**Background**

Wheel builders need the stationary axle assembly for a road bicycle's front hub. It stays still in the fork while the hub shell turns round it on two cartridge bearings. It is fitted to new wheels and also sold as a spare, which a mechanic fits to a hub whose bearings stay in place. Yearly volume is 20,000.

**Goals**

- Locate the wheel in a quick-release fork and grip it without slipping or turning.
- Go through the bearings without a press, and come apart with common hand tools.
- Stay together when the wheel is out of the fork and the skewer is removed.
- Let the mechanic set the end play to 0.1 mm or less, without preload, at the rider's own skewer force.
- Cover the ends of the shell against direct spray.
- Weigh no more than 55 g without the skewer.

**Constraints**

- Fork: 100 mm between the dropouts, which spring by up to 1 mm either way. Slots 9 mm wide; dropouts at least 5.5 mm thick, with flats 21 mm across.
- Skewer: 5 mm rod, closed at 4 to 7 kN. It must bear on the dropouts, never on the axle assembly, and must push through by hand.
- Bearings: 17 x 26 x 5 mm, with bores of 16.992 to 17.000 mm. Their inner rings measure 74.5 ± 0.17 mm over the outer faces. Nothing stationary may touch a bearing outside 19.5 mm diameter.
- Shell: each end face is 34 mm across and stands 1.5 mm outside the inner ring's face.
- Room beside the fork blades: 42 mm diameter.
- Loads: 7 kN of clamping without permanent set, together with 1,000 N on the wheel from a braking rider.
- Environment: outdoors, rain and road salt, -20 to 60 °C.

# The design

**What has to pass through what**

Three things share one centre line: a 5 mm skewer, an axle that fits 17 mm bearings, and whatever sits in a 9 mm slot. The axle must go through both bearings, so at least one end has to come off, and nothing on the bare axle may be larger than the bearing seat.

The skewer sets the largest load, 7 kN of compression from dropout to dropout. The rider adds 1,000 N, or 500 N an end. I want the clamp force to run straight through solid faces, because a thread in its path would add its slack to the end play, and a bearing would be preloaded.

I choose a tube with a screwed cap at each end. Making one cap in one piece with the axle would save a thread, but turning a 40 mm bar down to 17 mm over the 75 mm between the bearings' outer faces cuts away over 200 g of metal to leave a 24 g tube. It would also rule out grinding the tube straight through. Push-on caps held by friction are simpler still, but a knock can push them off once the skewer is out.

**The tube**

The axle is drawn 7075-T6 tube, 93 mm long with a 13 mm bore. A steel tube of the same size would weigh about 68 g by itself. Even with a 1 mm wall it would weigh 36 g and take the whole to about 57 g, over the limit.

The seat is 16.983 to 16.994 mm after anodising. The thread is M17 x 0.5 with crests at 16.95 mm, so the bearings slide over it unscored. A 1 mm pitch would put the root near 15.8 mm and cost 0.3 mm of wall on each side. Behind each thread is a relief 16 mm across, where the threading tool runs out. Its 45° flank leads the bearing onto the seat.

The relief is the weakest section of the tube: 68 mm², so 7 kN gives 102 MPa. The wheel load acts about 13 mm further out, and 500 N x 13 mm on a section modulus of 227 mm³ adds 29 MPa. The sum, 131 MPa, is low for this alloy, which yields above 450 MPa.

**A stop instead of a feel**

End play could be set with a threaded cone and a locknut. That depends on the mechanic's touch, and the skewer would then push through the thread. I let each cap bottom on the end of the axle instead. The fixed cap bottoms directly and is held with thread-locking compound. The threaded cap bottoms on a bought stainless shim, 13 x 16 mm, picked from a set of 0.05 to 0.55 mm in steps of 0.05 mm.

The hub varies by 0.17 mm either way, and my axle length and two floors add 0.07 mm. The shims cover 0.25 mm. With the 0.3 mm shim the bosses stand 74.6 mm apart, which is 0.1 mm more than the mean hub. The skewer takes that up: 7,000 N x 93 mm / (94 mm² x 71,000 MPa) = 0.1 mm.

Each cap engages 5.0 mm of full thread, about ten turns. The lead angle is about half a degree, so a cap tightened to 3 N m stays put. A thread centres poorly, so a 17 H7 pilot in the cap's mouth slides over the bearing seat with 0.006 to 0.035 mm of play. The floor keeps the cap square. At 4 kN it starts to lift at about 14 N m, while 500 N acting 5.65 mm from it gives 2.8 N m.

**The caps, from bearing to dropout**

A boss 19 mm across bears on the inner ring only. Behind it a 38 mm shield covers the 34 mm shell face and leaves a gap of 1 mm. The stub is 8.9 mm across for the 9 mm slot and stands 4.6 mm beyond the clamping face, so it ends inside the dropout.

Inside, a 100° funnel as wide as the axle's bore leads the skewer into a 5.2 mm hole. The same hole carries a socket for a 5 mm hex key. With the wheel built, the stub's end is easy to reach, and a socket there needs no flats on the body. Both caps are the same inside, so they share tools and gauges. Outside, one is a hollow cone and the other a near-cylinder with a flared shield, which shows the mechanic which cap comes off.

The caps are 6061-T6, because their rims have to be staked. They are turned from bar, with pilot, thread, floor and boss face cut in one chucking so that these stay true to one another. The socket is broached after its hole is drilled. Then the caps are anodised red.

**Grip**

Teeth cut in the aluminium caps would flatten. Sharp enough to bite, they have only about 3 mm² of crest, and 7 kN on that is over 2,000 MPa. So each cap carries a hardened stainless 420 washer with 72 radial teeth. At 40,000 washers a year, a tool to pierce, blank and coin them is reasonable.

The washer slips over an 11.9 mm step. A ring punch then spreads the step's rim to 12.45 mm in the washer's countersink. A press fit would need a closer bore than coining gives. The washer lies almost directly over the end of the axle, so the 1.95 mm floor between them is mostly squeezed and hardly bent.

**Putting it together**

1. Lay a greased washer on each cap and stake it, with the cap's floor supported on a post.
2. Put locking compound on one axle thread and screw the fixed cap home.
3. Lay the shim in grease on the other cap's floor and run that cap on loosely. It is packed 4 mm from home, with 1.7 mm of thread engaged, and the shim set goes with it.
4. At the wheel, remove the loose cap and push the axle through the bearings. Fit the thickest shim, tighten the cap with two keys, clamp the wheel in the fork at the rider's own skewer force and measure the play. Then change to the shim that leaves 0 to 0.05 mm and tighten again.

**Check against the brief**

- **Fork width:** met. It is 100 mm nominal. Shims and part tolerances add up to 0.72 mm either way at worst, within the fork's 1 mm.
- **Slots and dropout thickness:** met. The stub is 8.9 mm across and projects 4.9 mm at most from the teeth. With the teeth sunk to their full 0.3 mm that becomes 5.2 mm, still inside a 5.5 mm dropout. The washer, 18.4 mm across, fits on the 21 mm flats.
- **Skewer passage:** met, 5.2 mm for the 5 mm rod, with a funnel at each end.
- **Fitting without a press:** met. The seat runs from 0.017 mm loose to 0.002 mm tight, and the tightest pair takes a firm push.
- **Hand tools, and staying together:** met, with two 5 mm hex keys and self-locking threads.
- **End play:** met, 0 to 0.05 mm of the 0.1 mm allowed, at the force used for setting. Between 4 and 7 kN the axle's length changes by a further 0.04 mm, so a wheel set at a light clamp can be preloaded by a hard one.
- **Bearing contact, shell cover and room:** met. The boss is 19 mm across where 19.5 mm is allowed, and the 38 mm shield covers the 34 mm shell face within the 42 mm of room.
- **Mass:** met, about 45 g against 55 g.
- **7 kN clamp:** to be tested. The axle's end faces carry 125 MPa (7,000 N on 56 mm²). I estimate 150 MPa in the caps, against a yield of 276 MPa. The edge of the washer's bore needs a look in the same test.
- **1,000 N wheel load:** to be tested together with the 7 kN clamp. The tube has ample margin. I estimate 85 MPa at the stub's root, where the funnel leaves about 1 mm of wall.
- **Grip in the dropouts:** to be tested at 4 kN.
- **Salt and temperature:** to be tested. The oxide crazes where the rim is staked, and only grease protects it there.
- **Volume:** the processes suit 20,000 a year; not costed.

One hazard stays open. Only grease holds the shim while the cap is loose, and it can fall out once the cap is off the axle. Tightened without it, the cap would preload the bearings. Either the cap's pocket gets something to retain the shim, or the buyer must say whether a loose one will do. One trade-off remains: the fixed cap is locked on, so it is replaced together with the axle.

design.py (build123d, millimetres) builds the pieces and their assembly, and ends with product, the parts list, where each made piece names the folder of its shop programs. Its other words: bodies: what moves as one, the first standing still; joins: how the copies of a body hold; joints: a tree, each at 0 in the pose drawn; holds_by: the pair that keeps a setting, or hand, or load; stops: copies that meet at the end of a range; order: each copy with the way it comes from, and how far; show: about six seconds of the product at work; stands: false if it is held, hung or bolted down; mounted: what a wall, door or bench holds; comes_out: pulls right out; part_of: the larger machine; carries: the load of its use; yearly: how many are made in a year; spec: the ratings, loads, sizes and flows of such a product; lead: screwed in along its way; tolerances: datums, sizes and fits that matter, by piece.

FILE: design.py
"""Front hub axle with end caps, for a 9 x 100 mm quick-release fork."""

from math import radians, sqrt, tan

from build123d import *


FORK_WIDTH = 100  # 9 x 100 quick-release standard: over the teeth, with both caps home
BACKED_OFF = 4  # the threaded cap is run on loosely, this far from home
EDGE = 0.3  # chamfers and edge radii
BREAK = 0.1  # edges of narrow faces

# Thread M17 x 0.5, right-handed; the same under the fixed cap
THREAD_D = 17
PITCH = 0.5
CREST_D = 16.95  # class 6g, so the bearings pass over it; the exposed turns are drawn plain
CORE_D = THREAD_D - PITCH

# Axle; z = 0 is its middle
AXLE_D = 16.99  # 17 g6 over the anodising, for 6803 bearings (17 x 26 x 5)
AXLE_BORE = 13
AXLE_L = 93
NOSE_D = 16.2  # a plain end below the root, which enters the cap's thread first
NOSE_L = 1
RELIEF_D = 16
RELIEF_R = 0.5
THREAD_L = 7.1  # from the end to the middle of the relief
END_Z = AXLE_L / 2
RELIEF_Z = END_Z - THREAD_L
LEAD_IN = (CREST_D - NOSE_D) / 2

# Shim, laid in grease on the threaded cap's floor; its thickness is picked to set each hub's end play
SHIM_D = 16
SHIM_BORE = 13
SHIM_T = 0.3  # leaves the mean hub, 74.5 over its inner rings, the 0.1 that the skewer takes up

# Grip washer; z = 0 is its back
WASHER_D = 18.4
WASHER_T = 1.4
WASHER_EDGE = 0.4
WASHER_BORE = 12
WASHER_CHAMFER = 0.3  # clears the radius at the foot of the step
SINK_D = 12.8  # countersink for the cap's staked lip
SINK_ANGLE = 60
TEETH = 72
TOOTH_H = 0.3
TOOTH_ANGLE = 105  # leaves sharp crests, which bite the dropout

# Both caps; z runs outward from the face of the boss
BOSS_D = 19  # bears only on the inner ring of a 6803
BOSS_L = 2.5
BOSS_R = 1.5
SHIELD_D = 38
RIM_T = 0.7
SEAT_Z = 11.3
STEP_D = WASHER_BORE - 0.1  # the washer slips on, and is then staked
STEP_L = 1.1  # ends below the teeth
STEP_R = 0.25
STAKE_D = 11.2  # the vee that the ring punch leaves; it has the volume of the lip
STAKE_W = 0.4
STAKE_H = 0.35
STUB_D = 8.9  # for the 9 mm slots of quick-release dropouts
STUB_L = 4.6
STUB_R = 0.4
PILOT_D = 17  # H7; centres the cap on the bearing seat, while the floor holds it square
PILOT_L = 1.2
UNDERCUT_D = 17.2  # between pilot and thread, where the threading tool starts
UNDERCUT_W = 0.8
POCKET_L = 0.9  # the thread runs out this far from the floor, and its core centres the shim
FUNNEL_D = AXLE_BORE  # leads the skewer into its hole
FUNNEL_ANGLE = 100
SKEWER_HOLE = 5.2  # for the 5 mm quick-release skewer
SOCKET_AF = 5.1  # for an ISO 2936 5 mm hex key
MOUTH_D = 6.2  # countersink of the socket
RIM_Z = BOSS_L + RIM_T
STEP_Z = SEAT_Z + STEP_L
CAP_L = SEAT_Z + WASHER_T + STUB_L
BOSS_X = FORK_WIDTH / 2 - WASHER_T - SEAT_Z
FLOOR_Z = (AXLE_L + SHIM_T) / 2 - BOSS_X  # the floor bottoms on the axle's end or on the shim
THREAD_Z = PILOT_L + UNDERCUT_W
POCKET_Z = FLOOR_Z - POCKET_L
FUNNEL_H = FUNNEL_D / 2 / tan(radians(FUNNEL_ANGLE / 2))
SINK_SLOPE = tan(radians(SINK_ANGLE / 2))
LIP_W = (SINK_D - STEP_D) / 2 - (WASHER_T - STEP_L) * SINK_SLOPE

# Concave cone of the threaded cap, with a short land behind the washer
CONE_R = 30
LAND_L = 0.4

# Body and shield of the fixed cap
BODY_D = 18.7
BODY_ANGLE = 8
SHIELD_ANGLE = 15
FLARE_R = 3.5

UP = (Align.CENTER, Align.CENTER, Align.MIN)
RIM = (SHIELD_D / 2, RIM_Z)


def ring(builder, d, z):
    """The round edge of diameter d at height z."""
    circles = builder.edges().filter_by(GeomType.CIRCLE)
    return min(circles, key=lambda e: abs(2 * e.radius - d) + abs(e.arc_center.Z - z))


def make_axle(seat_d=AXLE_D):
    vee_tip = RELIEF_D / 2 - RELIEF_R * (sqrt(2) - 1)
    vee_h = THREAD_D - RELIEF_D
    with BuildPart() as axle:
        # Bearing seat, threaded end and nose
        Cylinder(seat_d / 2, RELIEF_Z, align=UP)
        Cylinder(CREST_D / 2, END_Z - NOSE_L, align=UP)
        chamfer(ring(axle, CREST_D, END_Z - NOSE_L), LEAD_IN)
        Cylinder(NOSE_D / 2, END_Z, align=UP)
        Hole(AXLE_BORE / 2)
        # Relief; its 45 degree flank leads the bearing onto the seat
        with BuildSketch(Plane.XZ) as relief:
            with Locations((vee_tip, RELIEF_Z)):
                Polygon((0, 0), (vee_h, -vee_h), (vee_h, vee_h), align=None)
            fillet(relief.vertices().sort_by(Axis.X)[0], RELIEF_R)
        revolve(mode=Mode.SUBTRACT)
        chamfer(ring(axle, NOSE_D, END_Z), BREAK)
        chamfer(ring(axle, AXLE_BORE, END_Z), EDGE)
        mirror(about=Plane.XY)
    return axle.part


def end_cap(flank, seat_d):
    """A cap as turned, whose flank runs from the rim of the shield to a washer seat of seat_d."""
    with BuildPart() as cap:
        # Body with its dust shield
        with BuildSketch(Plane.XZ) as section:
            with BuildLine():
                Polyline(RIM, (SHIELD_D / 2, BOSS_L), (0, BOSS_L), (0, SEAT_Z), (seat_d / 2, SEAT_Z))
                add(flank)
            make_face()
            fillet(section.vertices().group_by(Axis.X)[-1], EDGE)
            fillet(section.vertices().sort_by_distance((seat_d / 2, SEAT_Z))[0], EDGE)
        revolve()
        # Boss
        Cylinder(BOSS_D / 2, BOSS_L, align=UP)
        fillet(ring(cap, BOSS_D, BOSS_L), BOSS_R)
        chamfer(ring(cap, BOSS_D, 0), BREAK)
        # Step for the washer
        Cylinder(STEP_D / 2, STEP_Z, align=UP)
        fillet(ring(cap, STEP_D, SEAT_Z), STEP_R)
        # Stub
        Cylinder(STUB_D / 2, CAP_L, align=UP)
        fillet(ring(cap, STUB_D, STEP_Z), STUB_R)
        chamfer(ring(cap, STUB_D, CAP_L), EDGE)
        # Pilot, thread, pocket and undercut
        Cylinder(PILOT_D / 2, PILOT_L, align=UP, mode=Mode.SUBTRACT)
        Cylinder(THREAD_D / 2, POCKET_Z, align=UP, mode=Mode.SUBTRACT)
        Cylinder(CORE_D / 2, FLOOR_Z, align=UP, mode=Mode.SUBTRACT)
        with Locations((0, 0, PILOT_L)):
            Cylinder(UNDERCUT_D / 2, UNDERCUT_W, align=UP, mode=Mode.SUBTRACT)
        chamfer(ring(cap, PILOT_D, 0), BREAK)
        # Skewer hole and hex socket
        with Locations((0, 0, FLOOR_Z)):
            Cone(FUNNEL_D / 2, 0, FUNNEL_H, align=UP, mode=Mode.SUBTRACT)
        with Locations((0, 0, CAP_L)):
            CounterSinkHole(SKEWER_HOLE / 2, MOUTH_D / 2, counter_sink_angle=90)
        with BuildSketch():
            RegularPolygon(SOCKET_AF / 2, 6, major_radius=False)
        extrude(amount=CAP_L, mode=Mode.SUBTRACT)
    return cap.part


def turned_threaded_cap():
    with BuildLine() as flank:
        cone = RadiusArc(RIM, (WASHER_D / 2, SEAT_Z - LAND_L), CONE_R)
        Line(cone @ 1, (WASHER_D / 2, SEAT_Z))
    return end_cap(flank.line, WASHER_D)


def turned_fixed_cap():
    body, shield = tan(radians(BODY_ANGLE)), tan(radians(SHIELD_ANGLE))
    body_l = (SEAT_Z - RIM_Z - (SHIELD_D - BODY_D) / 2 * shield) / (1 - body * shield)
    knee = (BODY_D / 2 + body_l * body, SEAT_Z - body_l)
    with BuildLine() as flank:
        FilletPolyline(RIM, knee, (BODY_D / 2, SEAT_Z), radius=FLARE_R)
    return end_cap(flank.line, BODY_D)


def staked(turned):
    """A ring punch sinks a vee into the step, and spreads its rim into the washer's countersink."""
    with BuildPart() as cap:
        add(turned)
        with BuildSketch(Plane.XZ):
            with Locations((STEP_D / 2, STEP_Z)):
                Polygon((0, 0), (0, -LIP_W / SINK_SLOPE), (LIP_W, 0), align=None)
        revolve()
        with BuildSketch(Plane.XZ):
            with Locations((STAKE_D / 2, STEP_Z)):
                Polygon((-STAKE_W / 2, 0), (0, -STAKE_H), (STAKE_W / 2, 0), align=None)
        revolve(mode=Mode.SUBTRACT)
    return cap.part


def make_threaded_cap():
    return staked(turned_threaded_cap())


def make_fixed_cap():
    return staked(turned_fixed_cap())


def make_grip_washer():
    half = 2 * TOOTH_H * tan(radians(TOOTH_ANGLE / 2))
    with BuildPart() as washer:
        Cylinder(WASHER_D / 2, WASHER_T, align=UP)
        fillet(ring(washer, WASHER_D, WASHER_T), WASHER_EDGE)
        with Locations((0, 0, WASHER_T)):
            CounterSinkHole(WASHER_BORE / 2, SINK_D / 2, counter_sink_angle=SINK_ANGLE)
        chamfer(ring(washer, WASHER_BORE, 0), WASHER_CHAMFER)
        # Teeth; the grooves get shallower toward the centre
        with BuildSketch(Plane.YZ.offset(WASHER_D / 2)):
            with Locations((0, WASHER_T)):
                Polygon((0, -TOOTH_H), (half, TOOTH_H), (-half, TOOTH_H), align=None)
        groove = extrude(amount=WASHER_D / 4, dir=(-WASHER_D / 2, 0, TOOTH_H), mode=Mode.PRIVATE)
        with PolarLocations(0, TEETH):
            add(groove, mode=Mode.SUBTRACT)
    return washer.part


def make_shim():
    with BuildPart() as shim:
        Cylinder(SHIM_D / 2, SHIM_T, align=UP)
        Hole(SHIM_BORE / 2)
    return shim.part


AXIS_Z = SHIELD_D / 2
AXLE_X = BOSS_X + FLOOR_Z - END_Z  # against the floor of the fixed cap
LEFT = Location((-BOSS_X - BACKED_OFF, 0, AXIS_Z), (0, -90, 0))
RIGHT = Location((BOSS_X, 0, AXIS_Z), (0, 90, 0))
ON_SEAT = Location((0, 0, SEAT_Z))
ON_FLOOR = Location((0, 0, FLOOR_Z - SHIM_T))
HOME = 360 * BACKED_OFF / PITCH  # degrees until the threaded cap bottoms
OFF = HOME - 360 * (FLOOR_Z - SHIM_T) / PITCH  # until it is clear of the axle; it ends in a straight pull

CLAMP = 7000
THREAD = {"d": THREAD_D, "pitch": PITCH}
CAP_THREAD = [{**THREAD, "male": False, "from": [0, 0, THREAD_Z], "to": [0, 0, POCKET_Z]}]
AXLE_THREADS = [{**THREAD, "male": True, "from": [0, 0, s * (END_Z - NOSE_L)], "to": [0, 0, s * RELIEF_Z]}
                for s in (-1, 1)]
AXLE_ALLOY = "aluminium 7075-T6"
CAP_ALLOY = "aluminium 6061-T6"  # ductile enough to stake, and stands road salt beside the steel washer
STAINLESS = "stainless steel 420"
RED = "#b8202f red anodised"
BLACK = "#1c1a1b black anodised"
CAP = {"material": CAP_ALLOY, "finish": RED, "threads": CAP_THREAD, "set": True}

# Limits hold after anodising. The shims give 0.25 each way: 0.07 for the axle's length and the two floors,
# 0.12 for the widths of two bearings (ISO 492) and 0.05 for the hub's shell
BUTT_R = (FUNNEL_D + NOSE_D) / 4  # where ends and floors meet
BEARING_SEAT = [AXLE_D / 2, 0, 0]
AXLE_LIMITS = {"general": "ISO 2768-fH", "datums": [BEARING_SEAT, [BUTT_R, 0, -END_Z]], "features": [
    {"at": BEARING_SEAT, "size": [-0.007, 0.004], "ra": 0.4},  # 17 g6
    {"at": [BUTT_R, 0, END_Z], "place": 0.03}]}  # from end to end
BOSS_FACE = [BOSS_D / 2 - EDGE, 0, 0]
PILOT_WALL = [PILOT_D / 2, 0, PILOT_L / 2]
CAP_LIMITS = {"general": "ISO 2768-fH", "datums": [BOSS_FACE, PILOT_WALL], "features": [
    {"at": PILOT_WALL, "size": "H7"},
    {"at": [BUTT_R, 0, FLOOR_Z], "place": 0.02},
    {"at": [STEP_D / 2, 0, SEAT_Z + STEP_L / 3], "size": "js9"},
    {"at": [STUB_D / 2, 0, CAP_L - STUB_L / 2], "size": "js9", "position": 0.05}]}
WASHER_WALL = [WASHER_BORE / 2, 0, WASHER_T / 3]
WASHER_LIMITS = {"general": "ISO 2768-mK", "datums": [[BUTT_R, 0, 0], WASHER_WALL], "features": [
    {"at": WASHER_WALL, "size": "JS11"}]}

if __name__ == "__main__":
    washer = make_grip_washer()
    assembly = Compound(children=[
        Location((AXLE_X, 0, AXIS_Z), (0, 90, 0)) * make_axle(),  # Axle-1
        LEFT * make_threaded_cap(),  # Threaded cap-1
        RIGHT * make_fixed_cap(),  # Fixed cap-1
        LEFT * ON_SEAT * washer,  # Grip washer-1
        RIGHT * ON_SEAT * washer,  # Grip washer-2
        LEFT * ON_FLOOR * make_shim(),  # Shim-1
    ])

product = {
    "name": "Bicycle front hub axle, 9 x 100 mm quick release",
    "yearly": 20000,
    "part_of": "bicycle front wheel",
    "stands": False,
    "mounted": ["Fixed cap-1", "Threaded cap-1"],
    "pieces": {
        "Axle": {"folder": "axle", "material": AXLE_ALLOY, "finish": BLACK, "threads": AXLE_THREADS},
        "Threaded cap": {"folder": "threaded_cap", **CAP},
        "Fixed cap": {"folder": "fixed_cap", **CAP},
        "Grip washer": {"folder": "grip_washer", "material": STAINLESS, "finish": "stainless steel"},
        "Shim": {"bought": f"shim ring {SHIM_BORE} x {SHIM_D} x {SHIM_T}, from a set of 0.05 to 0.55 in steps of 0.05",
                 "material": "stainless spring steel 301", "finish": "stainless steel"},
    },
    "bodies": {"axle": ["Axle-1", "Fixed cap-1", "Grip washer-2"],
               "cap": ["Threaded cap-1", "Grip washer-1", "Shim-1"]},
    "joins": [
        ["Threaded cap-1", "Grip washer-1", "stake"],
        ["Fixed cap-1", "Grip washer-2", "stake"],
        ["Fixed cap-1", "Axle-1", "glue"],  # screwed home with thread-locking compound
    ],
    "joints": [{"name": "tighten", "type": "screw", "on": "axle", "moves": "cap", "at": [-END_Z, 0, AXIS_Z],
                "axis": [1, 0, 0], "pitch": PITCH, "range": [OFF, HOME], "comes_out": True,
                "holds_by": ["Threaded cap-1", "Axle-1"]}],
    "stops": [{"joint": "tighten", "at": HOME, "between": ["Shim-1", "Axle-1"]}],
    "order": [
        {"put": ["Axle-1"]},
        {"group": "fixed end", "steps": [{"put": ["Fixed cap-1"]},
                                         {"put": ["Grip washer-2"], "from": [1, 0, 0], "travel": 10}]},
        {"put": ["@fixed end"], "from": [1, 0, 0], "travel": 15, "lead": PITCH, "at": [END_Z, 0, AXIS_Z]},
        {"group": "loose end", "steps": [{"put": ["Threaded cap-1"]},
                                         {"put": ["Grip washer-1"], "from": [-1, 0, 0], "travel": 10},
                                         {"put": ["Shim-1"], "from": [1, 0, 0], "travel": 15}]},
        {"put": ["@loose end"], "from": [-1, 0, 0], "travel": 15, "lead": PITCH, "at": [-END_Z, 0, AXIS_Z]},
    ],
    "show": [
        {"move": {"tighten": OFF}, "seconds": 2},
        {"move": {"tighten": HOME}, "seconds": 3},
        {"move": {"tighten": 0}, "seconds": 1.5},
    ],
    "carries": [
        {"on": ["Grip washer-1"], "newtons": CLAMP, "way": [1, 0, 0]},
        {"on": ["Grip washer-2"], "newtons": CLAMP, "way": [-1, 0, 0]},
        {"on": ["Axle-1"], "newtons": 1000, "way": [0, 0, 1]},  # a braking rider, through the hub's two bearings
    ],
    "spec": {
        "size": [FORK_WIDTH + BACKED_OFF + 2 * STUB_L, SHIELD_D, SHIELD_D],
        "grams": 45,
        "use": "bicycle, outdoor",
        "celsius": [-20, 60],
        "loads": [
            {"on": "Axle-1", "newtons": CLAMP, "way": [1, 0, 0], "at": [AXLE_X - END_Z, 0, AXIS_Z]},
            {"joint": "tighten", "newton_metres": 3},
        ],
    },
    "tolerances": {"Axle": AXLE_LIMITS, "Threaded cap": CAP_LIMITS, "Fixed cap": CAP_LIMITS, "Grip washer": WASHER_LIMITS},
}
